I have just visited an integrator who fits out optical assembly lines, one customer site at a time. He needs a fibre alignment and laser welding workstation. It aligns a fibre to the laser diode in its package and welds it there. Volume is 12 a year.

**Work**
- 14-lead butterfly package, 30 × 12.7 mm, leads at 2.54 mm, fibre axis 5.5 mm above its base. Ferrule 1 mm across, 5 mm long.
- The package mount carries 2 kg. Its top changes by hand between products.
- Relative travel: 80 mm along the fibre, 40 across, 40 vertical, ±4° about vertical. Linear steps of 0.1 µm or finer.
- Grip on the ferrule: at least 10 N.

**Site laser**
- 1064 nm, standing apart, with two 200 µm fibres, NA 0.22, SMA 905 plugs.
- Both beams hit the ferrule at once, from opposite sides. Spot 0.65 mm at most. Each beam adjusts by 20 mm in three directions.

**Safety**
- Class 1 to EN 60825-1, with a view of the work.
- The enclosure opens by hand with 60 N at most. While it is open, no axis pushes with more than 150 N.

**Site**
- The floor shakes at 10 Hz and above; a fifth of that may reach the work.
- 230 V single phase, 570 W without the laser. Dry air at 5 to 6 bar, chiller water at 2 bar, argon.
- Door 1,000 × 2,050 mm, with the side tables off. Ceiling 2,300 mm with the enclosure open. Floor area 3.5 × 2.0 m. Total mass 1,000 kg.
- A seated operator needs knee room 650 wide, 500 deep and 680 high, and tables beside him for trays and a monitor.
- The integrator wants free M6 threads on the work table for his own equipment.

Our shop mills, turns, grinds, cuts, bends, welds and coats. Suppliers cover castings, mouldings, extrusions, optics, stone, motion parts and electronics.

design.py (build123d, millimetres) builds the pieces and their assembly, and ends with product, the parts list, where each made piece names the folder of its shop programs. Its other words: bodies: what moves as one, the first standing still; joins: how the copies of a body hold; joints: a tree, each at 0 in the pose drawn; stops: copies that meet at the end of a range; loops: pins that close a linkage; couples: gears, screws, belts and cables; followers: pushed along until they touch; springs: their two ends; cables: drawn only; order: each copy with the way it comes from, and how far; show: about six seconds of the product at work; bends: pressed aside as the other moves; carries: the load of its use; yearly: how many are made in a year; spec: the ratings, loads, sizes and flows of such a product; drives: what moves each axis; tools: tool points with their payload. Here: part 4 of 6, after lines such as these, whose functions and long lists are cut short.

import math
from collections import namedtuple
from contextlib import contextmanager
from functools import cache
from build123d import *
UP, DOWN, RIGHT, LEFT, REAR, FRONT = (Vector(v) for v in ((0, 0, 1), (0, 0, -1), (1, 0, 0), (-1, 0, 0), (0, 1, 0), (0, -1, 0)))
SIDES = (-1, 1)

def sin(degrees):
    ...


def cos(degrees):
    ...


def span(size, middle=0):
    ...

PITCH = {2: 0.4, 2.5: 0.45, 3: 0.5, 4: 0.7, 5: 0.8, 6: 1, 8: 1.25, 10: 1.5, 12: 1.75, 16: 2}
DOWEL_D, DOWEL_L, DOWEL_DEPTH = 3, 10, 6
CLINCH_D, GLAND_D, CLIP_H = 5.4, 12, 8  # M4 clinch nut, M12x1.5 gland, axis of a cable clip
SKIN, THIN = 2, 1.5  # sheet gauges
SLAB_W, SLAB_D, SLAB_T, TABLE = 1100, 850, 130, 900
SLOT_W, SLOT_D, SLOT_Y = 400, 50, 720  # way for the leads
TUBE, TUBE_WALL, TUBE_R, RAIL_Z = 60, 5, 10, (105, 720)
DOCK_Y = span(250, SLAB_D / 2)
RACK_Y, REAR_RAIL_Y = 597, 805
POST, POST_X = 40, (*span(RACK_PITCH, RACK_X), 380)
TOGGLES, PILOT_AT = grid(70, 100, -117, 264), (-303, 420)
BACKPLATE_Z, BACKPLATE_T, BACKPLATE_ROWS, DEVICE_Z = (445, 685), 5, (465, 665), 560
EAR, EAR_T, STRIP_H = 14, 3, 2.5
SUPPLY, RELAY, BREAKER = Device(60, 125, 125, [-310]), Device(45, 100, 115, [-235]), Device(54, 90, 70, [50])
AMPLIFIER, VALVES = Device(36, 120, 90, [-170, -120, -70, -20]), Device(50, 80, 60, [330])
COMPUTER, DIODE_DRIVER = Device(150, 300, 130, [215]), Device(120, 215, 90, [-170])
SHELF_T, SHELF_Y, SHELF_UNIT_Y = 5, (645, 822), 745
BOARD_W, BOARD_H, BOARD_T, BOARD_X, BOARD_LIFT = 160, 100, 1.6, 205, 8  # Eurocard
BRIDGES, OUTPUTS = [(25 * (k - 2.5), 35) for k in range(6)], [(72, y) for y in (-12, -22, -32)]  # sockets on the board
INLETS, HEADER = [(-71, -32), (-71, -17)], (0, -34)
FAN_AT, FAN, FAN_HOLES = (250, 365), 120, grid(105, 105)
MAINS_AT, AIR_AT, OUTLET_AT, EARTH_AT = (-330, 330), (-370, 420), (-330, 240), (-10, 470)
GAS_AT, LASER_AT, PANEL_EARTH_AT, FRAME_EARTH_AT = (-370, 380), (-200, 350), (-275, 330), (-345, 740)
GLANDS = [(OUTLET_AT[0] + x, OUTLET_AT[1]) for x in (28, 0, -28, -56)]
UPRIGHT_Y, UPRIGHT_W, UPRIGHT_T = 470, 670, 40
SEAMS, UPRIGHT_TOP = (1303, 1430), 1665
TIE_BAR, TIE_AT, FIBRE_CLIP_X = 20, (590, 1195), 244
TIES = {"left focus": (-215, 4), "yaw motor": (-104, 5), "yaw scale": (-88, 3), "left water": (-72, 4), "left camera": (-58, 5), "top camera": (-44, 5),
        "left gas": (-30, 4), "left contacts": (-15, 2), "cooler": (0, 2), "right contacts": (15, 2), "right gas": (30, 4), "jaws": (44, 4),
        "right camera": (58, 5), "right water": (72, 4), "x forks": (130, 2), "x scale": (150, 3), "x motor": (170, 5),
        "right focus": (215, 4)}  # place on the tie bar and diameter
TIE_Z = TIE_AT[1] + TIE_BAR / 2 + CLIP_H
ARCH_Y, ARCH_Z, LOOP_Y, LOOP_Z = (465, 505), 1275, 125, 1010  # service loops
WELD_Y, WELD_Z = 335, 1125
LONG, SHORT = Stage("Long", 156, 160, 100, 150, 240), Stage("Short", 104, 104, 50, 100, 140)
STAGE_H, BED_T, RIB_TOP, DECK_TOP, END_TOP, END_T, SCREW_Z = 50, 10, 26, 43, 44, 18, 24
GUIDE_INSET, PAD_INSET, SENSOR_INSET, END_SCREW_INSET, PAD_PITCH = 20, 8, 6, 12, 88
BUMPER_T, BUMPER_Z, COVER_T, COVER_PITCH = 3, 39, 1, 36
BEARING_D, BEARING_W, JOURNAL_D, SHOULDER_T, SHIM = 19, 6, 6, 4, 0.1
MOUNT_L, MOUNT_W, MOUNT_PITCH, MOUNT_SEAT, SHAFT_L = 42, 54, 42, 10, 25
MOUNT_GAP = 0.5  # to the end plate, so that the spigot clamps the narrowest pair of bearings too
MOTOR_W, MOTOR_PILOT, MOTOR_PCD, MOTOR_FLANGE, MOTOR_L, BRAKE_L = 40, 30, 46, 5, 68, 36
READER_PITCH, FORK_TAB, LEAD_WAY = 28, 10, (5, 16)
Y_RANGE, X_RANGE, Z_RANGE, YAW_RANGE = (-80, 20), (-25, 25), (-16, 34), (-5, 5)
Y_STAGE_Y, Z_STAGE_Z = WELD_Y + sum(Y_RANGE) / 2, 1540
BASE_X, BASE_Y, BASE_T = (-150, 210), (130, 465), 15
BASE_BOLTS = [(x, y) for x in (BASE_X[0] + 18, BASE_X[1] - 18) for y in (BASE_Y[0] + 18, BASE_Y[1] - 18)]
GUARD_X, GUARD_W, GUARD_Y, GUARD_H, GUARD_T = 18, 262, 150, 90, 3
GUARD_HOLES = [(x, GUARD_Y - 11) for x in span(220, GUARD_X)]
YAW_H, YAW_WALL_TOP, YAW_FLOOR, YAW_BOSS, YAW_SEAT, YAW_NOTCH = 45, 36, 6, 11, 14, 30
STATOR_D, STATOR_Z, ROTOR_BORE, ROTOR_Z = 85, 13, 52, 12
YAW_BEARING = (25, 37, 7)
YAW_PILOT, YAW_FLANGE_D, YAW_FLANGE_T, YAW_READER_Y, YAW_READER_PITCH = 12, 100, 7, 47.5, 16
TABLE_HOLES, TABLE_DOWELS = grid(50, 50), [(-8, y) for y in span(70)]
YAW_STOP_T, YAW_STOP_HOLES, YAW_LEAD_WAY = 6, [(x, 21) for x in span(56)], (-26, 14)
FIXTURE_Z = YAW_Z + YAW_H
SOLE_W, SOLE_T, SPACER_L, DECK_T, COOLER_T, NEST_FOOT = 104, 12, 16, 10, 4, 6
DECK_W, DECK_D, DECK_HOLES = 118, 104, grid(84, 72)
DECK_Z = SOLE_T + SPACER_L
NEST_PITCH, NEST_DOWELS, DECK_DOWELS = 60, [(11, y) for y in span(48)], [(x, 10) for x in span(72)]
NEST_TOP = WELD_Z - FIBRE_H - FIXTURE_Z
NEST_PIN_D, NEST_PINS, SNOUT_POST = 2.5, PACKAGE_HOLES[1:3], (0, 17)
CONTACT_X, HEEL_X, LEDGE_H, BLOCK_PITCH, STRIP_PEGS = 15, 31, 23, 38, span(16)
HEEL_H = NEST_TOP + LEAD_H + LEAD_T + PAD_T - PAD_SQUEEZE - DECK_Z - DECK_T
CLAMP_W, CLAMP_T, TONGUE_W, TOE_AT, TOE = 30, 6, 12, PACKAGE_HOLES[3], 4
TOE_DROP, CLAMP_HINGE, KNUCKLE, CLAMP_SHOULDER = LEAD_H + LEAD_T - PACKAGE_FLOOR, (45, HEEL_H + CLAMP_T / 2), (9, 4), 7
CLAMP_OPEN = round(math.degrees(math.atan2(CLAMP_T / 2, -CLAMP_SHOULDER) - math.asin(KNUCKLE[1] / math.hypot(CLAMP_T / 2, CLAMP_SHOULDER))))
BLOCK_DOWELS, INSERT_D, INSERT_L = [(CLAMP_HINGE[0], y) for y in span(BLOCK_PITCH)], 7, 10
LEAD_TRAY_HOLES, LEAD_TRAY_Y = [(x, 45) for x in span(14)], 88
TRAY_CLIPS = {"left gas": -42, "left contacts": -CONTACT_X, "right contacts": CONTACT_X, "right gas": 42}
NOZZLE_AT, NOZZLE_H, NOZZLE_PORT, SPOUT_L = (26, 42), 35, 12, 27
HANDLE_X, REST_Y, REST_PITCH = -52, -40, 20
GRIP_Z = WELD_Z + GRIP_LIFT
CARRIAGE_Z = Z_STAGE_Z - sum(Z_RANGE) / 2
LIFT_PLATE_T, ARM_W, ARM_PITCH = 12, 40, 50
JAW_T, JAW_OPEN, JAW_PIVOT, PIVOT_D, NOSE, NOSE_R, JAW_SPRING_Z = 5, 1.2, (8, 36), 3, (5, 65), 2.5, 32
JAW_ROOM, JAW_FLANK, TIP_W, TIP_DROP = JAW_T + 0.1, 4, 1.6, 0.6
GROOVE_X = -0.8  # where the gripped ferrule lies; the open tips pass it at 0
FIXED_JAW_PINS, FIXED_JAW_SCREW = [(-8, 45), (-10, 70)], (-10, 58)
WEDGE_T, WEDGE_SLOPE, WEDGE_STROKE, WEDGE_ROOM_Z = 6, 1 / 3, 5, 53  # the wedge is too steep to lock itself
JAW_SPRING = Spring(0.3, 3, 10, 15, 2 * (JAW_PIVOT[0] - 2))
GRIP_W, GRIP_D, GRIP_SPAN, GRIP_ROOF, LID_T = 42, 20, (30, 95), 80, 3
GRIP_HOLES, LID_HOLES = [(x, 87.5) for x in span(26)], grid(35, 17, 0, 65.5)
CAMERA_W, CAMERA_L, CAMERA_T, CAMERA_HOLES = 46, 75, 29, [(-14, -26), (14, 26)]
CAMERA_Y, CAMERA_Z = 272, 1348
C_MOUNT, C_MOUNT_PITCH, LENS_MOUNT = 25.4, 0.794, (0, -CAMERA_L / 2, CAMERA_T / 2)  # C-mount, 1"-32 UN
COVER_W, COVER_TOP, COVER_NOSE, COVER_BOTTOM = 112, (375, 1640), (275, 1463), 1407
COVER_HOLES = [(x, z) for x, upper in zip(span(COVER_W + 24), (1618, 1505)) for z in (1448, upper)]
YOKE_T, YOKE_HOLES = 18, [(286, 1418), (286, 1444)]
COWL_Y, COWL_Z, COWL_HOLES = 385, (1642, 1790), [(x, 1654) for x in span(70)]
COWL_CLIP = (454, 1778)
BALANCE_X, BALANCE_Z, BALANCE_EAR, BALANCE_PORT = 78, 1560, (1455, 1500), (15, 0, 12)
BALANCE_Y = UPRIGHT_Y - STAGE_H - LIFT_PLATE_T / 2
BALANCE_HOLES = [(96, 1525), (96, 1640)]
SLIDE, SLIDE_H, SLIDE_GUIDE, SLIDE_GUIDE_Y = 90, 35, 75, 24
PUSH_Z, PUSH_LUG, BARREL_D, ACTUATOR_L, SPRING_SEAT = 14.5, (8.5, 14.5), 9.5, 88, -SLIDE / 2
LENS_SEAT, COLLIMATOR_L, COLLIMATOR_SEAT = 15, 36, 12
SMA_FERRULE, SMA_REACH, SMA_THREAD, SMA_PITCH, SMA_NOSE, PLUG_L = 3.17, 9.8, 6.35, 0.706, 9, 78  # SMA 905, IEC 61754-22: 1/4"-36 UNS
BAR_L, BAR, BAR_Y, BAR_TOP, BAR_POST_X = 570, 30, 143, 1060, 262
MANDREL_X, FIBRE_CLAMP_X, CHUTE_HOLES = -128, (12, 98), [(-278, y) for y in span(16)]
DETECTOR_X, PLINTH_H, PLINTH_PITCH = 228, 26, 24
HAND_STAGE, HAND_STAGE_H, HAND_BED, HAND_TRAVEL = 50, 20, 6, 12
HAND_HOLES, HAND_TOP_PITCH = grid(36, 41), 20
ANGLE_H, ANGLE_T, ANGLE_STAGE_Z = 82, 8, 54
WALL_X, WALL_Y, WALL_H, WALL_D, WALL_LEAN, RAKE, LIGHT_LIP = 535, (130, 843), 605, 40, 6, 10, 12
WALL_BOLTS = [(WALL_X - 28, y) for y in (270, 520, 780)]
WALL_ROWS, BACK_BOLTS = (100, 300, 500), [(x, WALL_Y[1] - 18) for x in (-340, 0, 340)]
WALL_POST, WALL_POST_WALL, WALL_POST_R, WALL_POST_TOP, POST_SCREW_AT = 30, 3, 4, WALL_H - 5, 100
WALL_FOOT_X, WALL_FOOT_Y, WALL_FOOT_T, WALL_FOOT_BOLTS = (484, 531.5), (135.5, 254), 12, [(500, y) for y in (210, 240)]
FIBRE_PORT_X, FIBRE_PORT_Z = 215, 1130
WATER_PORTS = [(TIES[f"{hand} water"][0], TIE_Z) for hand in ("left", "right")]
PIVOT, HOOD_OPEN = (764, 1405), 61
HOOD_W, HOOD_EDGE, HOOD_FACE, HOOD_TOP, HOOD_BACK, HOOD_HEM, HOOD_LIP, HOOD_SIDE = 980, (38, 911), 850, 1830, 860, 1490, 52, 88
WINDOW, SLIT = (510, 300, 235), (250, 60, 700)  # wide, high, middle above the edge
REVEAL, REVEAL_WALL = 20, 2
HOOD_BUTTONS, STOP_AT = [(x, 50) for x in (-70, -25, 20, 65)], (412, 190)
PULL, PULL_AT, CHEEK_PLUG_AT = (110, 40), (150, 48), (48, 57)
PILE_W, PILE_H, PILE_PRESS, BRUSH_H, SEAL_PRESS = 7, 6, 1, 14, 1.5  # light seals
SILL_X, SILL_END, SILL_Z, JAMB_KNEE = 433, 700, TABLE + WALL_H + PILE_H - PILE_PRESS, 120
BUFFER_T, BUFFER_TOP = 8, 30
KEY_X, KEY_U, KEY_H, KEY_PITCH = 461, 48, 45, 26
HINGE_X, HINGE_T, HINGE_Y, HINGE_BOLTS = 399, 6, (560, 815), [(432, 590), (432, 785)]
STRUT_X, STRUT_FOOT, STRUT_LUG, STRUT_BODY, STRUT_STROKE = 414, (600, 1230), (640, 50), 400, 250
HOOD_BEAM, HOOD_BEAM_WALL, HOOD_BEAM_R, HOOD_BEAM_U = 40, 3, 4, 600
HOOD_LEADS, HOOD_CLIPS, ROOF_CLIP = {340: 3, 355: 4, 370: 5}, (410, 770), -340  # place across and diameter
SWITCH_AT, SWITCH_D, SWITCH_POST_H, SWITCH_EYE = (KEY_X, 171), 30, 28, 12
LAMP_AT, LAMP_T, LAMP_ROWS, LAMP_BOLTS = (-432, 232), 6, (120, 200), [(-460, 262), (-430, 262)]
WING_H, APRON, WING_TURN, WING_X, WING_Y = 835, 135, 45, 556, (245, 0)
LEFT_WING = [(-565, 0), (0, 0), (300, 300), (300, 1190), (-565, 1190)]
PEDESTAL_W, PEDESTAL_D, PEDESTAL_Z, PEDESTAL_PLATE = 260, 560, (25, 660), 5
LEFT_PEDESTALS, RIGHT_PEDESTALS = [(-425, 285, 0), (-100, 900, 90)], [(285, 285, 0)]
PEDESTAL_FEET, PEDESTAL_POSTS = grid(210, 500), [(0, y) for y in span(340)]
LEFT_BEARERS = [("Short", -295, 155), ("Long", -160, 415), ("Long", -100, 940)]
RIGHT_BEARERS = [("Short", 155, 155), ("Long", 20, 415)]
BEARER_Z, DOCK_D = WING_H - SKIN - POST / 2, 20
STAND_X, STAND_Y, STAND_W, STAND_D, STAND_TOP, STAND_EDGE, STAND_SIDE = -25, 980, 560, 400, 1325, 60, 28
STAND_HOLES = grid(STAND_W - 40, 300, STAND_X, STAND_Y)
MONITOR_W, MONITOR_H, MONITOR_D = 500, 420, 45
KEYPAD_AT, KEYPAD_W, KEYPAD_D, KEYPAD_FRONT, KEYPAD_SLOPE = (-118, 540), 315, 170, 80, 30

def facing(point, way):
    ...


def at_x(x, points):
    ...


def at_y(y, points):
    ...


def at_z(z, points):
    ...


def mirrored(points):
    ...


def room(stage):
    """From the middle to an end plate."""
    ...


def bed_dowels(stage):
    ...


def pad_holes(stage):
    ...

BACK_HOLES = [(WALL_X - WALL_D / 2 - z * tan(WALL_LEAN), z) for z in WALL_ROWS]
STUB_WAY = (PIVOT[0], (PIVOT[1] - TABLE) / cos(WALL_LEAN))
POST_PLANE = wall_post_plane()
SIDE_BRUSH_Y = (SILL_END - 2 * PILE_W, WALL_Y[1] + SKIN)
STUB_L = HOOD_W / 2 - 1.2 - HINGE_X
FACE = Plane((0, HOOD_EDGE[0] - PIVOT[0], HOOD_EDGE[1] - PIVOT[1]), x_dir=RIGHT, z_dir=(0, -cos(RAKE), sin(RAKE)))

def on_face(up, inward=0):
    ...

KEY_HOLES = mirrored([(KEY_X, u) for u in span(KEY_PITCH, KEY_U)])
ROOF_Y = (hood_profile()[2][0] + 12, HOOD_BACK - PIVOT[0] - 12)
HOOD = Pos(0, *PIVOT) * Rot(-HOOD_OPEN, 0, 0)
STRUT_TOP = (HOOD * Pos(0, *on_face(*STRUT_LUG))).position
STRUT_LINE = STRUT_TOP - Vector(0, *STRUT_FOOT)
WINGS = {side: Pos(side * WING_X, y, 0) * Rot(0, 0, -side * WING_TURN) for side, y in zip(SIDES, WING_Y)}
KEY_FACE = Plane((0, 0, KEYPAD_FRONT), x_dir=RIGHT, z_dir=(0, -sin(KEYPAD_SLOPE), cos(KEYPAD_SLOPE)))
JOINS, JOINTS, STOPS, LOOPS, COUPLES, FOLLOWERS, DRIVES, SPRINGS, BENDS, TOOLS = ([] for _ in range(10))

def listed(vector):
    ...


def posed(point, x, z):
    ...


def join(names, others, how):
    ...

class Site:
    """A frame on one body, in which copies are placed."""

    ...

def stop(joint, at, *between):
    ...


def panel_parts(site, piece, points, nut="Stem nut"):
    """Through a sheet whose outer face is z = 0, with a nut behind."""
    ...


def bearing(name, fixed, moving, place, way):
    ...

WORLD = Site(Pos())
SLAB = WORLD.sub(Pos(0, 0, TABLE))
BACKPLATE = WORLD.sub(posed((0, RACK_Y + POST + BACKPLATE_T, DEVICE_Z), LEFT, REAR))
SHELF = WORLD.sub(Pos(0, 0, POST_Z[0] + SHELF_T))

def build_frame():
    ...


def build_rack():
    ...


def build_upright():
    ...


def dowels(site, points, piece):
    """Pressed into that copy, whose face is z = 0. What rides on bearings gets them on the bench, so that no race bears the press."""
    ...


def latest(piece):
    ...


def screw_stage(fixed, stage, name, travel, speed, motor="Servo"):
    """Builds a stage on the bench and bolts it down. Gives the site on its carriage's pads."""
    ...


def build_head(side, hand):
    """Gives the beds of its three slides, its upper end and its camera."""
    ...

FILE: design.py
def build_yaw(fixed):
    moving = fixed.joint("package yaw", "hinge", UP, (0, 0, YAW_SEAT), range=list(YAW_RANGE))
    housing = fixed.fit("Yaw housing")
    fixed.screws("Cap", 5, 14, at_z(YAW_FLOOR, pad_holes(SHORT)))
    stator = fixed.fit("Yaw stator", Pos(0, 0, STATOR_Z))
    join(stator, housing, "glue")
    fixed.fit("Yaw read head", Pos(0, YAW_READER_Y, YAW_NOTCH))
    fixed.screws("Cap", 2, 6, [(x, YAW_READER_Y, YAW_NOTCH + 2) for x in span(YAW_READER_PITCH)])
    spindle = fixed.fit("Yaw spindle", Pos(0, 0, YAW_BOSS))
    with fixed.group("yaw table", travel=60, then=[FRONT * 300]):
        table = moving.fit("Yaw table")
        dowels(moving.sub(Pos(0, 0, YAW_H)), TABLE_DOWELS, *table)
        join(moving.fit("Grating ring", Pos(0, 0, YAW_H - YAW_FLANGE_T - 1), way=DOWN), table, "glue")
        rotor = moving.fit("Yaw rotor", Pos(0, 0, ROTOR_Z), way=DOWN)
        join(rotor, table, "glue")
        for k in (1, 0):
            outer, inner = bearing("Yaw bearing", moving, fixed, Pos(0, 0, YAW_SEAT + k * (YAW_BEARING[2] + SHIM)), DOWN)
            if k:
                moving.fit("Yaw shim", Pos(0, 0, YAW_SEAT + YAW_BEARING[2]), way=DOWN)
            join([outer], table, "press")
            join([inner], spindle, "press")
    cap = YAW_SEAT + 2 * YAW_BEARING[2] + SHIM
    fixed.fit("Yaw cap", Pos(0, 0, cap))
    fixed.screws("Cap", 6, 30, [(0, 0, cap + 3)])
    fixed.fit("Yaw stop", Pos(0, SHORT.width / 2), way=REAR)
    fixed.screws("Button", 4, 12, at_y(SHORT.width / 2 + YAW_STOP_T, YAW_STOP_HOLES), REAR)
    DRIVES.append({"joint": moving.body, "by": stator + rotor, "rated": 1.4, "peak": 4, "speed": 5, "brake": False})
    return moving.sub(Pos(0, 0, YAW_H))


def nozzle_place(side):
    x, y = NOZZLE_AT
    return Pos(side * x, y, DECK_Z + DECK_T) * Rot(0, 0, -side * math.degrees(math.atan2(x, y)))


def elbow_place(side):
    return posed((side * SOLE_W / 2, 0, SOLE_T / 2), REAR, RIGHT * side)


def lead_clamp(half, hand, carrier):
    """A quarter turn frees it, and it flips open; nothing comes off."""
    x, z = CLAMP_HINGE
    latch = half.joint(f"{hand} latch", "screw", UP, (HEEL_X, 0, HEEL_H), range=[0, 90], pitch=PITCH[4])
    leaf = half.joint(f"{hand} clamp", "hinge", REAR, (x, 0, z), range=[0, CLAMP_OPEN], after={latch.body: 90})
    with half.group(f"{hand} lead clamp", travel=40):
        clamp = leaf.fit("Lead clamp", Pos(0, 0, HEEL_H))
        join(leaf.fit("Clamp pad", Pos(CONTACT_X, 0, HEEL_H), way=DOWN), clamp, "glue")  # silicone adhesive
        join(leaf.fit("Toe pad", Pos(*TOE_AT, HEEL_H - TOE_DROP), way=DOWN), clamp, "glue")
    join(half.each("Long dowel", [(x, CLAMP_W / 2, z)], FRONT), carrier, "press")
    JOINTS[-1]["holds_by"] = latch.fit("Clamp thumb screw", Pos(HEEL_X, 0, HEEL_H + CLAMP_T), travel=40) + clamp
    for limit in (0, CLAMP_OPEN):
        stop(leaf.body, limit, *clamp, *carrier)


def build_fixture(site):
    with site.group("fixture sole", travel=100):
        sole = site.fit("Fixture sole")
        for piece, points in (("Nest dowel", NEST_DOWELS), ("Long dowel", DECK_DOWELS)):
            join(site.each(piece, at_z(SOLE_T - DOWEL_DEPTH, points)), sole, "press")
    site.screws("Cap", 4, 12, at_z(SOLE_T - 6, TABLE_HOLES))
    for side in SIDES:
        site.fit("Water elbow", elbow_place(side), way=RIGHT * side, travel=30)
    join(site.fit("Cooler", Pos(0, 0, SOLE_T)), sole, "glue")  # thermal epoxy
    with site.group("nest"):
        nest = site.fit("Nest", Pos(0, 0, SOLE_T + COOLER_T))
        join(site.each("Nest pin", at_z(NEST_TOP - DOWEL_DEPTH, NEST_PINS)), nest, "press")
        join(site.each("Nest dowel", at_z(NEST_TOP - DOWEL_DEPTH, [SNOUT_POST])), nest, "press")
    foot, bolts = SOLE_T + COOLER_T + NEST_FOOT, [(0, y) for y in span(NEST_PITCH)]
    site.each("Insulating washer", at_z(foot, bolts))
    site.each("Nest thumb screw", at_z(foot + 0.5, bolts))
    site.each("Deck spacer", at_z(SOLE_T, DECK_HOLES))
    deck = site.sub(Pos(0, 0, DECK_Z + DECK_T))
    with site.group("fixture deck", travel=100):
        plate = site.fit("Fixture deck", Pos(0, 0, DECK_Z))
        dowels(deck, mirrored(BLOCK_DOWELS), *plate)
    deck.each("Deck thumb screw", at_z(0, DECK_HOLES))
    stud = deck.screws("Set", 4, 20, [(HANDLE_X, -DECK_D / 2 - 11.5, -DECK_T / 2)], FRONT)
    handle = deck.each("Fixture handle", [(HANDLE_X, -DECK_D / 2, -DECK_T / 2)], FRONT)  # it lifts the empty deck when the product changes
    join(stud, plate + handle, "glue")  # thread locker
    deck.fit("Fibre rest", Pos(0, REST_Y))
    deck.screws("Cap", 3, 16, [(x, REST_Y, 9) for x in span(REST_PITCH)])
    with deck.group("lead tray"):
        tray = deck.fit("Lead tray")
        for name, x in TRAY_CLIPS.items():
            join(deck.fit(f"Cable clip {TIES[name][1]}", Pos(x, LEAD_TRAY_Y, SKIN)), tray, "glue")
        join(deck.fit("Cable clip 2", Pos(0, LEAD_TRAY_Y) * Rot(0, 180, 0), way=DOWN), tray, "glue")
    deck.screws("Button", 3, 10, at_z(SKIN, LEAD_TRAY_HOLES))
    halves, carriers = {"right": deck, "left": deck.sub(Rot(0, 0, 180))}, {}
    for hand, half in halves.items():
        carriers[hand] = half.fit("Contact block", travel=45, then=[FRONT * 100])
        half.screws("Cap", 3, 16, [(HEEL_X, y, 9) for y in span(BLOCK_PITCH)])
        join(half.fit("Latch insert", Pos(HEEL_X, 0, HEEL_H - INSERT_L)), carriers[hand], "glue")  # epoxy; clocked by its screw before it sets
        join(half.fit("Contact strip", Pos(CONTACT_X, 0, LEDGE_H)), carriers[hand], "glue")
    for side in SIDES:
        site.fit("Gas nozzle", nozzle_place(side), travel=30)
    site.fit("Package", Pos(0, 0, NEST_TOP))
    for hand, half in halves.items():
        lead_clamp(half, hand, carriers[hand])
    TOOLS.append({"on": nest[0], "at": [0, WELD_Y, WELD_Z], "payload_kg": 2})

def build_gripper(pads):
    carriage, site = Site(Pos(0, UPRIGHT_Y - STAGE_H, CARRIAGE_Z), pads.body), Site(Pos(0, WELD_Y, GRIP_Z), pads.body)
    with site.group("gripper carrier", FRONT):
        carriage.fit("Lift plate")
        site.fit("Gripper arm", way=FRONT)
        carriage.screws("Cap", 6, 16, [(0, -7, z) for z in span(ARM_PITCH)], REAR)
    carriage.screws("Cap", 5, 14, at_y(6 - LIFT_PLATE_T, pad_holes(SHORT)), FRONT)
    piston = site.joint("jaws", "slide", DOWN, (0, 0, GRIP_SPAN[1]), range=[0, WEDGE_STROKE])
    with site.group("tweezers", FRONT):
        housing = site.fit("Gripper body")
        join(site.each("Jaw pivot", at_y(GRIP_D / 2 - 0.5, [JAW_PIVOT, *FIXED_JAW_PINS]), FRONT), housing, "press")
        cylinder = site.put([site.add("Jaw cylinder", Pos(0, 0, GRIP_SPAN[1])), piston.add("Jaw piston", Pos(0, 0, GRIP_SPAN[1]))])
        wedge = piston.fit("Wedge", Pos(0, 0, NOSE[1]), way=DOWN, travel=7, then=[FRONT * 30])
        join(wedge, cylinder[1:], "glue")  # thread locker
        site.fit("Fixed jaw", Pos(0, (JAW_ROOM - JAW_T) / 2), way=FRONT)
        site.screws("Cap", 3, 12, at_y(JAW_ROOM / 2 - JAW_T, [FIXED_JAW_SCREW]), FRONT)
        lever = site.joint("right jaw", "hinge", REAR, (JAW_PIVOT[0], 0, JAW_PIVOT[1]), range=[0, 3.4])
        FOLLOWERS.append({"joint": lever.body, "between": lever.fit("Jaw", way=FRONT) + wedge, "toward": -1})
        seats = [(x, 0, JAW_SPRING_Z) for x in span(JAW_SPRING.fitted)]
        spring = site.fit("Jaw spring", facing(seats[0], RIGHT), way=FRONT)
        SPRINGS.append({"copy": spring[0], "from": [*site.pin(seats[0])], "to": [*lever.pin(seats[1])]})
        site.fit("Gripper lid", Pos(0, -JAW_ROOM / 2, 0), way=FRONT)
        site.screws("Cap", 2.5, 8, at_y(-JAW_ROOM / 2 - LID_T, LID_HOLES), FRONT)
    site.screws("Cap", 4, 20, at_y(8 - GRIP_D / 2, GRIP_HOLES), FRONT)
    for limit in (0, WEDGE_STROKE):
        stop("jaws", limit, *cylinder)
    DRIVES.append({"joint": "jaws", "by": cylinder, "rated": 10, "peak": 13, "speed": 25, "brake": False})
    TOOLS.append({"on": housing[0], "at": site.point((GROOVE_X, 0, 0)), "payload_kg": 0.05})
    camera = site.sub(posed((0, CAMERA_Y - WELD_Y, CAMERA_Z - GRIP_Z), RIGHT, FRONT))
    camera.put([camera.add("Top camera"), camera.add("Zoom lens", facing(LENS_MOUNT, FRONT))])
    camera.screws("Cap", 3, 30, at_z(CAMERA_T - 4, CAMERA_HOLES))
    upright = WORLD.sub(Pos(0, UPRIGHT_Y, 0))
    with WORLD.group("axis cover", travel=400):
        join(upright.fit("Left axis cover", Pos(0, 0, Z_STAGE_Z)), upright.fit("Right axis cover", Pos(0, 0, Z_STAGE_Z), way=RIGHT), "weld")  # TIG
        WORLD.fit("Yoke", Pos(0, COVER_NOSE[0], COVER_BOTTOM), way=DOWN)
        for side in SIDES:
            WORLD.screws("Button", 4, 10, at_x(side * COVER_W / 2, YOKE_HOLES), RIGHT * side)
    upright.screws("Button", 4, 10, at_y(-SKIN, COVER_HOLES), FRONT)
    upright.each("Cowl spacer", at_y(0, COWL_HOLES), FRONT, 120)
    with WORLD.group("cowl", FRONT):
        cowl = WORLD.fit("Motor cowl", Pos(0, COWL_Y, COWL_Z[0]))
        join(WORLD.fit("Cable clip 2", posed((COVER_W / 2 - SKIN, *COWL_CLIP), FRONT, LEFT)), cowl, "glue")
    WORLD.screws("Cap", 5, 100, at_y(COWL_Y, COWL_HOLES), FRONT)
    upright.fit("Balance bracket", Pos(0, 0, BALANCE_Z), way=FRONT)
    upright.screws("Cap", 6, 35, at_y(-23, BALANCE_HOLES), FRONT)
    balance = Pos(BALANCE_X, BALANCE_Y, BALANCE_Z)
    # At 1.9 bar it lifts the 34 N of this axis; the drive is rated as if it carried them alone
    _, rod = WORLD.put([WORLD.add("Balance cylinder", balance), Site(Pos(), pads.body).add("Balance rod", balance)])
    join([rod], [latest("Lift plate")], "glue")  # thread locker
    return site, camera


def hand_stage(fixed, name):
    moving = fixed.joint(name, "slide", RIGHT, (0, 0, HAND_BED), range=list(span(HAND_TRAVEL)))
    JOINTS[-1]["holds_by"] = fixed.put([fixed.add("Hand stage bed"), moving.add("Hand stage top")])
    for limit in span(HAND_TRAVEL):
        stop(name, limit, *JOINTS[-1]["holds_by"])
    fixed.screws("Cap", 3, 12, at_z(HAND_BED, HAND_HOLES))
    return moving.sub(Pos(0, 0, HAND_STAGE_H))


def build_front_bar():
    SLAB.fit("Guard", Pos(GUARD_X, GUARD_Y, BASE_T), way=FRONT)
    SLAB.screws("Button", 4, 10, at_z(BASE_T + GUARD_T, GUARD_HOLES))
    posts = mirrored([(BAR_POST_X, BAR_Y)])
    SLAB.screws("Set", 8, 30, at_z(15, posts))
    SLAB.each("Bar post", at_z(0, posts))
    bar = WORLD.sub(Pos(0, BAR_Y, BAR_TOP))
    bar.fit("Front bar", way=FRONT)
    bar.screws("Cap", 8, 35, at_z(-9, mirrored([(BAR_POST_X, 0)])))
    bar.fit("Fibre chute", Pos(-BAR_L / 2, 0))
    bar.screws("Cap", 4, 12, at_z(5, CHUTE_HOLES))
    for place in (Pos(MANDREL_X, 0), facing((BAR_L / 2, 0, -BAR / 2), RIGHT)):
        bar.sub(place).fit("Mandrel")
        bar.sub(place).screws("Cap", 6, 35, [(0, 0, 27)])
    bar.each("Clamp washer", [(x, 0, 0) for x in FIBRE_CLAMP_X])
    bar.each("Fibre clamp screw", [(x, 0, 2) for x in FIBRE_CLAMP_X])
    bar.fit("Plinth", Pos(DETECTOR_X, 0))
    bar.screws("Cap", 6, 16, [(x, 0, 6) for x in span(PLINTH_PITCH, DETECTOR_X)])
    across = hand_stage(bar.sub(Pos(DETECTOR_X, 0, PLINTH_H)), "detector x")
    across.fit("Detector angle")
    across.screws("Cap", 3, 12, [(0, y, ANGLE_T - 2) for y in span(HAND_TOP_PITCH)])
    lift = hand_stage(across.sub(posed((-HAND_STAGE / 2, 0, ANGLE_STAGE_Z), UP, LEFT)), "detector z")
    lift.fit("Detector")
    lift.screws("Cap", 3, 12, [(0, y, 6) for y in span(HAND_TOP_PITCH)])
    return lift


def gas_spring(side, hand):
    """Rod downward, so that its oil wets the seal."""
    foot, top = WORLD.sub(posed((side * STRUT_X, *STRUT_FOOT), RIGHT, STRUT_LINE)), Pos(0, 0, STRUT_LINE.length) * Rot(180, 0, 0)
    rod = foot.joint(f"{hand} strut", "hinge", RIGHT)
    tube = rod.joint(f"{hand} strut tube", "slide", DOWN, (0, 0, STRUT_LINE.length - STRUT_BODY), range=[0, STRUT_STROKE])
    WORLD.each("Strut spacer", [(side * HINGE_X, *STRUT_FOOT)], RIGHT * side)
    strut = WORLD.put([tube.add("Strut tube", top), rod.add("Strut rod", top)], RIGHT * side, 150)
    WORLD.each("Strut pin", [(side * HINGE_X, *STRUT_FOOT)], RIGHT * side)
    WORLD.each("Strut nut", [(side * (HINGE_X - HINGE_T), *STRUT_FOOT)], LEFT * side, 30)
    LOOPS.append({"between": [tube.body, "hood"], "at": listed(STRUT_TOP + RIGHT * side * STRUT_X), "axis": [1, 0, 0]})
    stop(tube.body, 0, *strut)


def either_side(side):
    """A flat piece that is drawn for the right side is turned over for the left."""
    return Rot(0, 90 - 90 * side, 0)


def wall_post(side, wall):
    """A screw draws it into the wall's corner for welding."""
    x, y, z = POST_PLANE.origin
    site = SLAB.sub(Pos(side * (WALL_X - x), y, z) * Rot(90 + 90 * side, 0, 0) * posed((0, 0, 0), POST_PLANE.x_dir, POST_PLANE.z_dir))
    post = site.fit("Wall post", way=LEFT * side)
    site.screws("Button", 5, 10, [(0, side * (WALL_POST / 2 + SKIN), -side * POST_SCREW_AT)], REAR * side)
    foot = SLAB.fit("Wall foot", Pos(0, 0, WALL_FOOT_T / 2) * either_side(side), way=DOWN)
    join(post, wall + foot, "weld")  # MIG


def build_walls():
    lamp = SLAB.sub(Pos(*LAMP_AT))
    with lamp.group("work lamp"):
        lamp.fit("Lamp bracket")
        holder, tube = lamp.put([lamp.add("Lamp holder"), lamp.add("Lamp tube", Pos(0, -15, LAMP_ROWS[1] + 28))], FRONT)
        join([tube], [holder], "glue")
        lamp.screws("Button", 4, 12, [(0, LAMP_T, z) for z in LAMP_ROWS], REAR)
    SLAB.screws("Cap", 6, 16, at_z(LAMP_T, LAMP_BOLTS))
    for side, hand in zip(SIDES, ("Left", "Right")):
        SLAB.fit(f"{hand} hinge post", Pos(side * HINGE_X, 0))
        SLAB.screws("Cap", 8, 20, [(side * x, y, HINGE_T) for x, y in HINGE_BOLTS])
        gas_spring(side, hand.lower())
        with SLAB.group(f"{hand} side", RIGHT * side):
            wall = SLAB.fit(f"{hand} wall", Pos(side * WALL_X, 0))
            wall_post(side, wall)
            join(SLAB.each("Clinch nut", [(side * x, WALL_Y[1] - SKIN, z) for x, z in BACK_HOLES], FRONT, 20, [LEFT * side * 100]), wall, "press")
            lining = SLAB.sub(Pos(side * WALL_X, 0) * Rot(0, -side * WALL_LEAN, 0) * Pos(-side * (SKIN + COVER_T / 2), 0))
            liner = SLAB.put([lining.add("Wall liner")], LEFT * side)
            join(liner, wall, "glue")
            join(lining.each("Felt ring", [(-side * COVER_T / 2, STUB_WAY[0], STUB_WAY[1] + 0.5)], LEFT * side), liner, "glue")
            join(SLAB.fit("Side brush", Pos(0, sum(SIDE_BRUSH_Y) / 2) * Rot(0, 0, 90 - 90 * side), way=RIGHT * side), wall, "glue")
        SLAB.screws("Cap", 8, 25, [(side * x, y, WALL_FOOT_T) for x, y in WALL_FOOT_BOLTS], then=[LEFT * side * 18, FRONT * 55, LEFT * side * 20, FRONT * SLAB_D])
        SLAB.screws("Button", 6, 12, [(side * x, y, SKIN) for x, y in WALL_BOLTS], then=[UP * 70, LEFT * side * 27, FRONT * SLAB_D])
        WORLD.each("Pivot stub", [(side * HINGE_X, *PIVOT)], RIGHT * side, 150)
        WORLD.screws("Cap", 10, 25, [(side * (HINGE_X - HINGE_T), *PIVOT)], LEFT * side)
    with SLAB.group("back", REAR):
        join(SLAB.fit("Back wall", Pos(0, WALL_Y[1])), SLAB.fit("Back brush", Pos(0, WALL_Y[1]), way=REAR), "glue")
        outside = WORLD.sub(posed((0, WALL_Y[1] + SKIN, 0), LEFT, REAR))
        panel_parts(outside, "Fibre coupler", mirrored([(FIBRE_PORT_X, FIBRE_PORT_Z)]), "Ring nut")
        panel_parts(outside, "Water port", WATER_PORTS)
    SLAB.screws("Button", 6, 12, at_z(SKIN, BACK_BOLTS))
    SLAB.screws("Button", 4, 8, at_y(WALL_Y[1] + SKIN, mirrored(BACK_HOLES)), REAR)
    SLAB.each("Switch post", at_z(0, mirrored([SWITCH_AT])))
    SLAB.fit("Safety switch", *[Pos(*point, SWITCH_POST_H) for point in mirrored([SWITCH_AT])], way=FRONT)
    SLAB.screws("Cap", 6, 70, at_z(SWITCH_POST_H + 24, mirrored([SWITCH_AT])), then=[UP * 16, FRONT * 200])


def build_hood():
    site = WORLD.joint("hood", "hinge", RIGHT, (0, *PIVOT), range=[0, HOOD_OPEN], holds_by=["Strut tube-1", "Strut rod-1"]).sub(HOOD)
    face = site.sub(FACE.location)
    with WORLD.group("hood", travel=500):
        skin, cheeks, hubs, jambs, sills, buffers = site.fit("Hood skin"), {}, {}, {}, {}, {}
        beam = face.fit("Hood beam", Pos(0, HOOD_BEAM_U, -SKIN - HOOD_BEAM / 2), way=DOWN)
        join(beam, skin, "weld")
        opening = face.sub(Pos(0, WINDOW[2], -SKIN - REVEAL / 2))
        rails = opening.fit("Window rail", *[Pos(0, y) for y in span(WINDOW[1] + REVEAL)], way=DOWN)
        stiles = opening.fit("Window stile", *[Pos(x, 0) * Rot(0, 0, 90) for x in span(WINDOW[0] + REVEAL)], way=DOWN)
        join(rails, skin + stiles, "weld")
        join(stiles, skin, "weld")
        for side in SIDES:  # TIG
            join(site.fit("Strut lug", Pos(side * (HINGE_X - HINGE_T / 2), 0), way=-FACE.z_dir), skin + beam, "weld")
            cheeks[side] = site.fit("Hood cheek", Pos(side * (HOOD_W + SKIN) / 2, 0), way=RIGHT * side)
            hubs[side] = site.each("Hood hub", [(side * HOOD_W / 2, 0, 0)], RIGHT * side)
            jambs[side] = face.fit("Hood jamb", Pos(0, 0, SKIN / 2 - HOOD_SIDE) * either_side(side), way=LEFT * side)
            sills[side] = site.fit("Hood sill", Pos(0, 0, SILL_Z + SKIN / 2 - PIVOT[1]) * either_side(side), way=DOWN, travel=700)
            join(cheeks[side], skin + beam + hubs[side] + jambs[side] + sills[side], "weld")
        join(site.fit("Roof liner", Pos(0, sum(ROOF_Y) / 2, HOOD_TOP - PIVOT[1] - SKIN), way=DOWN), skin, "glue")
        for side in SIDES:
            join(site.fit("Cheek liner", Pos(side * (HOOD_W - COVER_T) / 2, 0), way=LEFT * side, then=[DOWN * 700]), cheeks[side], "glue")
            buffers[side] = site.fit("Hood buffer", Pos(side * (HOOD_W - BUFFER_T) / 2, 0), way=LEFT * side)
            join(buffers[side], cheeks[side], "glue")
            piles = face.fit("Jamb pile", Pos(0, 0, -PILE_H / 2 - HOOD_SIDE) * either_side(side), way=DOWN)
            piles = piles + site.fit("Sill pile", Pos(0, 0, SILL_Z - PILE_H / 2 - PIVOT[1]) * either_side(side), way=DOWN, travel=700)
            for pile, carrier in zip(piles, (jambs[side], sills[side])):
                join([pile], carrier, "glue")
            cheek = face.sub(posed((side * (HOOD_W / 2 + SKIN), CHEEK_PLUG_AT[0], -CHEEK_PLUG_AT[1]), REAR, RIGHT * side))
            panel_parts(cheek, "Cheek plug", [(0, 0)], "Ring nut")
            join(site.fit("Hood bush", facing((side * HOOD_W / 2, 0, 0), RIGHT * side), way=LEFT * side), hubs[side], "press")
            pull = posed((side * (HOOD_W / 2 + SKIN), PULL_AT[0], -PULL_AT[1]), REAR, RIGHT * side)
            join(face.fit("Pull", pull, way=RIGHT * side), cheeks[side], "glue")  # it snaps in by barbs of its own
        join(opening.fit("Window", Pos(0, 0, -REVEAL / 2), way=DOWN), rails + stiles, "glue")
        join(face.fit("Slit window", Pos(0, SLIT[2], -SKIN), way=DOWN), skin, "glue")
        for x, d in HOOD_LEADS.items():
            join(face.fit(f"Cable clip {d}", *[Pos(x, u, -SKIN) * Rot(0, 180, 0) for u in HOOD_CLIPS], way=DOWN, then=[FRONT * HOOD_FACE]), skin, "glue")
            roof = Pos(x, ROOF_CLIP, HOOD_TOP - PIVOT[1] - SKIN - COVER_T) * Rot(0, 180, 0)
            join(site.fit(f"Cable clip {d}", roof, way=DOWN, travel=700), [latest("Roof liner")], "glue")
        seal = face.fit("Hood seal", way=DOWN)
        join(seal, skin, "glue")
        for piece, point in zip(("Red button", "Yellow button", "Grey button", "Grey button"), HOOD_BUTTONS):
            panel_parts(face, piece, [point], "Ring nut")
        face.fit("Stop collar", Pos(*STOP_AT))
        face.fit("Stop button", Pos(*STOP_AT, 4))
        face.each("Ring nut", at_z(-SKIN, [STOP_AT]), DOWN, 30)
        face.fit("Interlock key", *[Pos(side * KEY_X, KEY_U, -SKIN) for side in SIDES], way=DOWN)
        face.screws("Button", 4, 10, at_z(0, KEY_HOLES))
    stop("hood", HOOD_OPEN, *buffers[1], "Slab-1")
    BENDS.append([*seal, "Slab-1"])
    for side in SIDES:
        pin = WORLD.each("Hood pin", [(side * (HINGE_X + STUB_L), *PIVOT)], RIGHT * side)
        join(pin, [f"Pivot stub-{SIDES.index(side) + 1}"], "glue")  # thread locker
        eye, out = [(side * HINGE_X, *on_face(*STRUT_LUG))], [FACE.z_dir * -80, FACE.y_dir * -HOOD_FACE]
        site.fit("Strut spacer", facing(eye[0], RIGHT * side), way=-FACE.z_dir, travel=3, then=[FACE.y_dir * -60, *out])
        site.each("Strut pin", eye, RIGHT * side, 42, [FACE.y_dir * 100, LEFT * side * 150, *out])
        site.each("Strut nut", [(side * (HINGE_X - HINGE_T), *on_face(*STRUT_LUG))], LEFT * side, 20, out)


def build_wing(side, hand, pedestals, bearers, nuts=()):
    wing = WORLD.sub(WINGS[side])
    with WORLD.group(f"{hand} wing", RIGHT * side):
        top = wing.fit(f"{hand} wing", Pos(0, 0, WING_H))
        for size, x, y in bearers:
            join(wing.fit(f"{size} bearer", Pos(x, y, BEARER_Z), way=DOWN, travel=200), top, "weld")
        if nuts:
            join(wing.each("Clinch nut", at_z(WING_H - SKIN, nuts), DOWN, 200), top, "press")
        for (x, y, angle), half in zip(pedestals, ("Pedestal half", "Dark pedestal half")):
            place = Pos(x, y, 0) * Rot(0, 0, angle)
            site, posts = wing.sub(place), [(place * Pos(*point, PEDESTAL_Z[1])).position for point in PEDESTAL_POSTS]
            with site.group(f"{hand} {half}", DOWN, 250):
                plates = site.fit("Pedestal plate", Pos(0, 0, PEDESTAL_Z[0]))
                halves = [site.fit(half, Pos(0, 0, PEDESTAL_Z[0] + PEDESTAL_PLATE) * Rot(0, 0, spin), travel=700)[0] for spin in (0, 180)]
                plates = plates + site.fit("Pedestal plate", Pos(0, 0, PEDESTAL_Z[1] - PEDESTAL_PLATE))
                join(halves, plates, "weld")
                join(halves[:1], halves[1:], "weld")
                join(wing.fit("Wing post", *map(Pos, posts)), plates[1:], "weld")
                site.each("Glide nut", at_z(PEDESTAL_Z[0], PEDESTAL_FEET), DOWN)
                site.fit("Glide", *[Pos(*point) for point in PEDESTAL_FEET], way=DOWN)
            for post in posts:
                way = REAR * min((y - post.Y for _, _, y in bearers), key=abs) / POST
                middle, out = Vector(post.X, post.Y, BEARER_Z) + way * POST / 2, [Vector(-side * cos(angle), sin(angle)) * (200 - angle), DOWN * 300]
                wing.screws("Cap", 8, 90, [middle + way * POST], way, out)
                wing.each("Bearer nut", [middle - way * POST], -way, 30, [Vector(-side * cos(angle), -sin(angle)) * 200, DOWN * 300])
    WORLD.screws("Button", 8, 16, [(side * (WING_X + SKIN), y, RAIL_Z[1]) for y in DOCK_Y], RIGHT * side, [DOWN * 50])
    return wing


def build_console():
    build_wing(1, "Right", RIGHT_PEDESTALS, RIGHT_BEARERS)
    wing = build_wing(-1, "Left", LEFT_PEDESTALS, LEFT_BEARERS, STAND_HOLES)
    stand = wing.sub(Pos(STAND_X, STAND_Y, WING_H))
    with stand.group("monitor stand"):
        sides = stand.fit("Stand side", *[Rot(0, 0, angle) * Pos(5 - STAND_W / 2, 0) for angle in (0, 180)])
        join(stand.fit("Stand shelf", Pos(0, 0, STAND_TOP - WING_H)), sides, "weld")
    for side, holes in zip(SIDES, (STAND_HOLES[:2], STAND_HOLES[2:])):
        wing.screws("Button", 4, 8, at_z(WING_H + SKIN, holes), then=[LEFT * side * STAND_SIDE, FRONT * STAND_D])
    monitor, keypad = stand.sub(Pos(0, 65 - STAND_D / 2, STAND_TOP - WING_H)), wing.sub(Pos(*KEYPAD_AT, WING_H))
    case, screen = monitor.put([monitor.add("Monitor"), monitor.add("Screen")])
    join([screen], [case], "glue")
    join([case], ["Stand shelf-1"], "rests")
    keys = [keypad.add("Key", KEY_FACE.location * Pos(x, y)) for x in (-42, 4, 38, 72) for y in (38, 100)]
    join(keypad.put([keypad.add("Keypad"), *keys, keypad.add("Stop key", KEY_FACE.location * Pos(-104, 72))])[:1], ["Left wing-1"], "rests")
    return monitor, keypad


build_frame()
build_rack()
build_upright()
HEADS = {side: build_head(side, hand) for side, hand in zip(SIDES, ("left", "right"))}
SLAB.fit("Base plate", way=FRONT, travel=480)
SLAB.screws("Cap", 8, 20, at_z(BASE_T - 9, BASE_BOLTS))
Y_BED = SLAB.sub(Pos(0, Y_STAGE_Y, BASE_T) * Rot(0, 0, 90))
dowels(Y_BED, bed_dowels(LONG), latest("Base plate"))
X_BED = screw_stage(Y_BED, LONG, "package y", Y_RANGE, 20).sub(Rot(0, 0, -90))
YAW_BED = screw_stage(X_BED, SHORT, "package x", X_RANGE, 20)
FIXTURE = build_yaw(YAW_BED)
build_fixture(FIXTURE)
Z_BED = WORLD.sub(posed((0, UPRIGHT_Y, Z_STAGE_Z), UP, FRONT))
dowels(Z_BED, bed_dowels(SHORT), latest("Upper beam"))
GRIPPER, TOP_CAMERA = build_gripper(screw_stage(Z_BED, SHORT, "gripper z", Z_RANGE, 10, "Brake servo"))
DETECTOR = build_front_bar()
build_walls()
build_hood()
MONITOR, KEYPAD = build_console()


# ======== Leads and hoses
#
# Rails: 230 V 10 A from the fused mains inlet to the power supply and the monitor; its earth core goes to the studs of rear panel, backplate and frame.
#        24 V 20 A from the power supply's fused outputs to computer, diode driver, safety relay, driver board, fan and pilot lamp.
#        24 V drive rail, behind the contactor: 15 A to the four servo amplifiers, 3 A to the board's six bridges and the brake.
#        5 V 1 A from the board to the actuators' encoders; 5 V from each amplifier to its read head and forks; 12 V from the computer to the cameras.
# Package x, y and gripper z: motor and encoder (5 mm lead), read head (3) and forks (2) to their amplifier; the brake (3) to the board's first output.
# Package yaw: stator (5, three cores of 0.75 mm2) and read head (3) to its amplifier.
# Six head actuators: motor, encoder and limits (4) to the board's bridges.
# Stop button (5), the keypad's stop key (6), the yellow reset button (3) and both hood switches with their lock magnets (4) to the safety relay.
# Either stop drops contactor, brake and the laser's shutter until reset is pressed. An unlocked hood drops the shutter, and by a lead (2) along the
# amplifiers holds the stages to a safely limited 100 N and 10 mm/s. A lead (3) tells the computer the relay's state and takes its call to lock.
# Shutter contact (3) and the computer's trigger (4) to the laser socket; the laser stands in a cabinet of its own. Other hood buttons (4), cameras (5),
# monitor and keypad (6) to the computer. Contacts, cooler and detector (2) to the diode driver. Valve and lamp (3) to the board.
# The valve block's pressure switch (2) to the computer, which starts no cycle without air.
# Air at 5 bar: inlet, filter, main toggle, gauge; then by toggle, gauge and solenoid valve to the jaws, and by toggle, regulator and gauge to the balance.
# Water at 2 bar from the laser's chiller: left port in the back wall, fixture sole, right port.

CABLES, ENTRIES = [], []
SHEATH, YELLOW, PALE_SHEATH, HOSE, EARTH = "black rubber", "#e0c030 plastic", "#a8a6b0 plastic", "#d8d8e0 plastic", "green plastic"
LANES = (SLOT_Y - 15, SLOT_Y, SLOT_Y + 18)  # rows in the slab's slot
UNDER_SLAB, BRACE_WINDOW = TABLE - SLAB_T - 25, (600, 990)


def lay(d, finish, *corners, bend=35):
    """Straight runs with rounded corners. A corner is a point on the frame, or a body and a point."""
    corners = [(corner[0], Vector(corner[1])) if len(corner) == 2 else ("frame", Vector(corner)) for corner in corners]
    through = []
    for k, ((body, a), (other, b)) in enumerate(zip(corners, corners[1:])):
        way, length = (b - a).normalized(), (b - a).length
        start, end = bend if k else 0, length - (bend if k < len(corners) - 2 else 0)
        if end - start > 10:
            stations = [(body, start), (other, end)]
        else:
            stations = [(body, 0)] if not k else [(other, length)] if end == length else [(body, length / 2)]
        through += [[on, listed(a + way * along), listed(way)] for on, along in stations]
        if b.Z == UNDER_SLAB:
            ENTRIES.append((b.X, b.Y, d))
    CABLES.append({"d": d, "finish": finish, "through": through})


def link(d, finish, first, second, *between):
    lay(d, finish, *first, *between, *second[::-1])


def terminal(unit, end, across=0, k=0, clear=40):
    """On the upper or lower strip of a unit on the backplate."""
    return BACKPLATE.port((-unit.x[k] - across, end * (unit.h / 2 + STRIP_H), unit.d / 2), REAR * end, clear)


def shelf_terminal(unit, end, across):
    return SHELF.port((unit.x[0] + end * (unit.h / 2 + STRIP_H), SHELF_UNIT_Y + across, unit.d / 2), RIGHT * end, 35)


def socket(point, clear=55):
    return BACKPLATE.port((point[0] - BOARD_X, point[1], BOARD_LIFT + BOARD_T), UP, clear)


def down(x, y, port, height=45):
    """Through the slab's slot to a port."""
    return [(x, y, TABLE + height), (x, y, UNDER_SLAB), *port[::-1]]


def round_pillar(side, k):
    """Along the slab outside a pillar, and in through the brace's window."""
    x, y = side * (350 + 7 * k), BRACE_WINDOW[0] + 10 * k
    return [(x, UPRIGHT_Y - 20, TABLE + 10), (x, y, BRACE_WINDOW[1]), (side * 205, y, BRACE_WINDOW[1])]


def stage_leads(bed, stage, motor_length, k, motor_way, reader_way, fork_way):
    edge, end, hole = stage.width / 2 - SENSOR_INSET, room(stage), stage.width / 2 - LEAD_WAY[0]
    fork, beyond = stage.travel / 2, end + END_T + 25

    def through_end_plate(side):
        return [bed.pin((x, side * hole, LEAD_WAY[1])) for x in (end - 22, beyond)]

    def amplifier(across):
        return down(AMPLIFIER.x[k] + across, LANES[0], terminal(AMPLIFIER, 1, across, k))

    lay(5, SHEATH, *motor_port(bed, stage, motor_length), *motor_way, *amplifier(0), bend=18)
    lay(3, SHEATH, *bed.port((READER_PITCH / 2 - 4, edge, 20), RIGHT, 20), *through_end_plate(1), *reader_way, *amplifier(-8), bend=18)
    lay(2, PALE_SHEATH, *bed.port((fork + 4, -edge, BED_T + 2), RIGHT, 10), *through_end_plate(-1), *fork_way, *amplifier(8), bend=18)
    lay(2, PALE_SHEATH, *[bed.pin((side * (fork - 4), -edge, BED_T + 2)) for side in SIDES])


def motor_port(bed, stage, motor_length, along=0):
    return bed.port((room(stage) + END_T + MOUNT_GAP + MOUNT_L + motor_length - 16 + along, MOTOR_W / 2 + 8, SCREW_Z), REAR, 18)


def tied(name):
    """Through its clip on the tie bar."""
    return [(TIES[name][0], y, TIE_Z) for y in span(100, TIE_AT[0])]


def service_loop(body, name, z):
    """An arch under the beam that takes up the package's travel."""
    x = TIES[name][0]
    return [(body, (x, 440, z)), *[(body, (x, y, ARCH_Z)) for y in ARCH_Y], *tied(name), (x, 660, 990)]


def hanging_loop(name, x, z):
    """From the fixture down behind the stack and up to the tie bar; it is still slack at the far end of the package's travel."""
    first, second = tied(name)
    return [FIXTURE.pin((x, LOOP_Y, z)), FIXTURE.pin((x, LOOP_Y, LOOP_Z - FIXTURE_Z)), (*first[:2], LOOP_Z), first, second]


def over_tray(name):
    """Through its clip on the lead tray and its loop; the cooler's clip hangs under the tray."""
    x, z = TRAY_CLIPS.get(name, 0), DECK_Z + DECK_T + (SKIN + CLIP_H if name in TRAY_CLIPS else -CLIP_H)
    return [FIXTURE.pin((x, LEAD_TRAY_Y - 20, z)), *hanging_loop(name, x, z), (TIES[name][0], 660, 990)]


def wire_stages():
    stage_leads(Y_BED, LONG, MOTOR_L, 3, [], [], [(73, 600, 931)])
    stage_leads(X_BED, SHORT, MOTOR_L, 2, service_loop(X_BED.body, "x motor", 989), service_loop(X_BED.body, "x scale", 981),
                [X_BED.pin((123, -40, -25)), *service_loop(X_BED.body, "x forks", 940)])
    stage_leads(Z_BED, SHORT, MOTOR_L + BRAKE_L, 0, [(-46, 540, 1768), (-170, 680, 1250)], [(-47, 460, 1700), (-54, 540, 1700), (-178, 680, 1250)],
                [*[(COVER_W / 2 - SKIN - CLIP_H, COWL_CLIP[0], z) for z in (1720, 1802)], (72, 458, 1792), (128, 480, 1720), (128, 540, 1660),
                 (-162, 680, 1250)])
    lay(3, SHEATH, *motor_port(Z_BED, SHORT, MOTOR_L + BRAKE_L, 6), (-46, 560, 1774), (100, 680, 1250), *down(100, LANES[0], socket(OUTPUTS[0])), bend=18)
    for name, across, port in (("yaw motor", -8, (-18, 34, YAW_NOTCH + TIES["yaw motor"][1] / 2)), ("yaw scale", 8, (0, YAW_READER_Y + 4, YAW_NOTCH + 4))):
        lay(TIES[name][1], SHEATH, *YAW_BED.port(port, REAR, 82 - port[1]), *service_loop(YAW_BED.body, name, 1050),
            *down(AMPLIFIER.x[1] + across, LANES[0], terminal(AMPLIFIER, 1, across, 1)), bend=20)
    contacts = DECK_Z + DECK_T + LEDGE_H + 1.2
    ports = {"left contacts": (-CONTACT_X, 10, contacts), "cooler": (8, 15, SOLE_T + COOLER_T / 2), "right contacts": (CONTACT_X, 10, contacts)}
    for k, (name, port) in enumerate(ports.items()):
        lay(2, SHEATH, *FIXTURE.port(port, REAR, 30), *over_tray(name), *down(4 * k - 28, LANES[2], shelf_terminal(DIODE_DRIVER, 1, 10 * k)), bend=15)
    lay(2, SHEATH, *DETECTOR.port((0, HAND_TOP_PITCH / 2 + 4.5, 3), REAR, 35), (205, 205, 920), (205, 600, 920),
        *down(-16, LANES[2], shelf_terminal(DIODE_DRIVER, 1, 30), 30), bend=15)
    lay(0.9, "white plastic", *FIXTURE.port((0, -46, WELD_Z - FIXTURE_Z), FRONT, 50),
        *[(MANDREL_X + x, BAR_Y + y, BAR_TOP + 24) for x, y in ((-18, 50), (-18, -18), (230, -18))], *DETECTOR.port((0, 0, 10), UP, 50)[::-1], bend=18)


def wire_head(side, hand):
    cross, along, focus, upper, camera = HEADS[side]
    finish = YELLOW if side > 0 else SHEATH

    def tail(slide, clear):
        return slide.port((SLIDE / 2 + ACTUATOR_L, 0, PUSH_Z), RIGHT, clear)

    def bridge(k):
        k += 0 if side > 0 else 3
        return down(178 - 12 * k, LANES[0], socket(BRIDGES[k]), 55 + 6 * k)

    coil = [(425 + 24 * cos(90 * k), 350 + 2.5 * k, 1100 - 28 * sin(90 * k)) for k in range(9)]
    lay(4, finish, *tail(cross, 30), *(coil if side > 0 else [(-425, 390, 1050)]), *round_pillar(side, 0), *bridge(0))
    lay(4, SHEATH if side > 0 else PALE_SHEATH, *tail(along, 22), (along.body, (side * 315, 190, 1165)), (side * 365, 200, 1030),
        (side * 357, 260, TABLE + 10), *round_pillar(side, 1), *bridge(1))
    lay(4, finish, *tail(focus, 16), (focus.body, (side * 244, 372, 1446)), (focus.body, (side * 240, 405, 1385)), (side * 215, 440, 1250),
        *tied(f"{hand} focus"), *bridge(2))
    lay(5, finish, *camera.port((0, -side * CAMERA_L / 2, CAMERA_T / 2), FRONT * side, 20), (camera.body, (side * 52, 296, 1305)), (side * 32, 315, 1340),
        (side * 55, 420, 1330), (side * 55, 455, 1260), *tied(f"{hand} camera"),
        *down(27 + 7 * side, LANES[2], shelf_terminal(COMPUTER, -1, 10 + 10 * side)))
    lay(6, YELLOW, *upper.port((0, 0, COLLIMATOR_L + PLUG_L), UP, 100),
        *[(side * FIBRE_CLIP_X, y, UPRIGHT_TOP + CLIP_H) for y in span(150, UPRIGHT_Y + UPRIGHT_T / 2)],
        (side * FIBRE_CLIP_X, 665, 1570), *WORLD.port((side * FIBRE_PORT_X, WALL_Y[1] + SKIN - 28, FIBRE_PORT_Z), FRONT, 150)[::-1], bend=120)
    lay(4, SHEATH, *SLAB.port((side * SWITCH_AT[0], SWITCH_AT[1] + SWITCH_D / 2, SWITCH_POST_H + SWITCH_EYE), REAR, 18), (side * 385, 208, TABLE + 10),
        *round_pillar(side, 2), *down(6 * side - 180, LANES[1], terminal(RELAY, 1, 12 * side), 100))

def wire_hood():
    hood = Site(HOOD, "hood")
    face = hood.sub(FACE.location)

    def back(point, across=0):
        return face.port((point[0] + across, point[1], -28), DOWN, 18)

    def to_pivot(x, k):
        near, roof = -SKIN - CLIP_H, HOOD_TOP - PIVOT[1] - SKIN - COVER_T - CLIP_H
        over_beam = [(HOOD_BEAM_U + u, near - depth) for u, depth in ((-90, 0), (-45, HOOD_BEAM), (45, HOOD_BEAM), (90, 0))]
        return [*[face.pin((x, *point)) for point in ((300, near), *over_beam, (HOOD_FACE - 6, near))], hood.pin((x, ROOF_Y[0], roof)),
                hood.pin((x, ROOF_CLIP + 80, roof)), (x, *PIVOT), *round_pillar(1, k)[1:]]

    (reset_x, buttons_x, stop_x), (red, (x, up), *grey) = HOOD_LEADS, HOOD_BUTTONS
    for first, second in zip([red, *grey], grey):
        link(4, SHEATH, back(first, 4), back(second, -4))
    lay(3, SHEATH, *back((x, up + 6)), face.pin((reset_x, up + 6, -20)), *to_pivot(reset_x, 5), *down(-168, LANES[1], terminal(RELAY, 1, 6, clear=55), 130))
    lay(4, SHEATH, *back(HOOD_BUTTONS[-1], 4), face.pin((buttons_x, HOOD_BUTTONS[-1][1], -20)), *to_pivot(buttons_x, 3),
        *down(42, LANES[2], shelf_terminal(COMPUTER, -1, 30), 110))
    lay(5, SHEATH, *face.port((*STOP_AT, -24), DOWN, 22), *to_pivot(stop_x, 4), *down(-180, LANES[1], terminal(RELAY, 1), 120))


def wire_rack():
    mains = WORLD.sub(Pos(MAINS_AT[0], REAR_RAIL_Y + TUBE / 2 + SKIN - 28, MAINS_AT[1]))
    link(7, SHEATH, mains.port((-4, 0, 0), FRONT, 100), terminal(SUPPLY, -1, -20))
    stud = WORLD.sub(Pos(PANEL_EARTH_AT[0], REAR_RAIL_Y + TUBE / 2 - 1.5, PANEL_EARTH_AT[1]))
    link(3, EARTH, mains.port((6, 0, 0), FRONT, 30), stud.port((-5.5, 0, 0), FRONT, 55))
    link(3, EARTH, stud.port((5.5, 0, 0), FRONT, 55), BACKPLATE.port((-EARTH_AT[0], EARTH_AT[1] - DEVICE_Z - 5.5, 1.5), UP, 110))
    link(3, EARTH, stud.port((0, 0, -5.5), FRONT, 70), SHELF.port((FRAME_EARTH_AT[0] + 5.5, FRAME_EARTH_AT[1], 1.5), UP, 70))
    laser = WORLD.sub(Pos(LASER_AT[0], REAR_RAIL_Y + TUBE / 2 + SKIN - 28, LASER_AT[1]))
    link(3, SHEATH, terminal(RELAY, -1, 0, clear=100), laser.port((-4, 0, 0), FRONT, 40))
    link(4, PALE_SHEATH, shelf_terminal(COMPUTER, -1, -8), laser.port((4, 0, 0), FRONT, 30), (0, 760, 310))
    link(6, SHEATH, terminal(SUPPLY, -1, 20, clear=90), terminal(BREAKER, -1, 0, clear=110))
    link(3, SHEATH, terminal(SUPPLY, -1, 13), terminal(RELAY, -1, -10, clear=52))
    link(3, SHEATH, terminal(RELAY, -1, 10, clear=85), terminal(BREAKER, -1, -8, clear=90))
    link(2, PALE_SHEATH, terminal(RELAY, -1, 15, clear=30), terminal(AMPLIFIER, -1, -12, clear=20))
    link(3, PALE_SHEATH, terminal(RELAY, -1, 5, clear=190), shelf_terminal(COMPUTER, -1, -22))
    link(6, SHEATH, terminal(BREAKER, -1, -17, clear=55), terminal(AMPLIFIER, -1, 6, 3))
    for k in range(4):
        link(4, PALE_SHEATH, terminal(AMPLIFIER, -1, 0, k, 150), shelf_terminal(COMPUTER, -1, -60 + 10 * k))
        if k:
            link(5, SHEATH, terminal(AMPLIFIER, -1, -7, k), terminal(AMPLIFIER, -1, 7, k - 1))
            link(2, PALE_SHEATH, terminal(AMPLIFIER, -1, -12, k, 20), terminal(AMPLIFIER, -1, 12, k - 1, 20))
    link(4, SHEATH, terminal(SUPPLY, -1, 7, clear=105), socket(INLETS[0], 85), (BOARD_X - INLETS[0][0], 735, 385))
    link(4, SHEATH, terminal(BREAKER, -1, 15), socket(INLETS[1], 70), (BOARD_X - INLETS[1][0] - 20, 720, 467))
    link(6, PALE_SHEATH, socket(HEADER), shelf_terminal(COMPUTER, -1, -15), (BOARD_X, 715, 330), (27, 730, 300))
    link(3, SHEATH, socket(OUTPUTS[1], 100), terminal(VALVES, 1, -10), (VALVES.x[0] - 10, 750, 648))
    link(2, PALE_SHEATH, terminal(VALVES, -1, 15), shelf_terminal(COMPUTER, 1, -45), (400, 700, 330))
    link(4, SHEATH, terminal(SUPPLY, -1, 1, clear=170), shelf_terminal(COMPUTER, -1, 40), (27, 785, 320))
    link(4, SHEATH, terminal(SUPPLY, -1, -5), shelf_terminal(DIODE_DRIVER, -1, -42))
    link(4, PALE_SHEATH, shelf_terminal(DIODE_DRIVER, 1, -45), shelf_terminal(COMPUTER, -1, -67))
    link(3, SHEATH, terminal(SUPPLY, 1, 10), WORLD.port((FAN_AT[0] - FAN / 2, REAR_RAIL_Y + 15, FAN_AT[1] + 40), LEFT, 60), (-300, 800, 670), (-300, 820, 405))
    link(3, SHEATH, terminal(SUPPLY, -1, -10, clear=69), WORLD.port((PILOT_AT[0], RACK_Y + 14, PILOT_AT[1]), REAR, 30))
    lay(3, SHEATH, *SLAB.port((LAMP_AT[0], LAMP_AT[1] - 15, LAMP_ROWS[0] - 22), DOWN, 70), (-380, 222, TABLE + 20), *round_pillar(-1, 3),
        *down(108, LANES[0], socket(OUTPUTS[2], 70), 35), bend=20)
    lay(5, SHEATH, *TOP_CAMERA.port((-CAMERA_W / 2, 12, 8), LEFT, 20), GRIPPER.pin((-43, 70, 223)), (-45, 450, 1250), *tied("top camera"),
        *down(27, LANES[2], shelf_terminal(COMPUTER, -1, 10)))
    wing = WORLD.sub(WINGS[-1])
    starts = [(MONITOR, (215, MONITOR_D, 60)), (KEYPAD, (0, KEYPAD_D, 12)), (MONITOR, (232, MONITOR_D, 60)), (KEYPAD, (-17, KEYPAD_D, 12))]
    ends = [*[[(GLANDS[k][0], 780, 290), (27, 795 + 10 * k, 290), *shelf_terminal(COMPUTER, -1, 50 + 10 * k)[::-1]] for k in (0, 1)],
            [(-355, 775, 300), (-355, 775, 670), *terminal(SUPPLY, 1, -20)[::-1]], [(GLANDS[3][0], 715, 290), *terminal(RELAY, -1, -15, clear=215)[::-1]]]
    for k, ((unit, point), end) in enumerate(zip(starts, ends)):
        u, v, _ = (WINGS[-1].inverse() * Pos(unit.point(point))).position
        behind, (hole, z) = LEFT_WING[-1][1] + 50 + 8 * k, GLANDS[k]
        lay(6, SHEATH, *unit.port(point, REAR, behind - v), wing.pin((u, behind, 4)), wing.pin((340 + 8 * k, behind, 4)), (hole, 920, 4), (hole, 920, z),
            (hole, 780, z), *end)
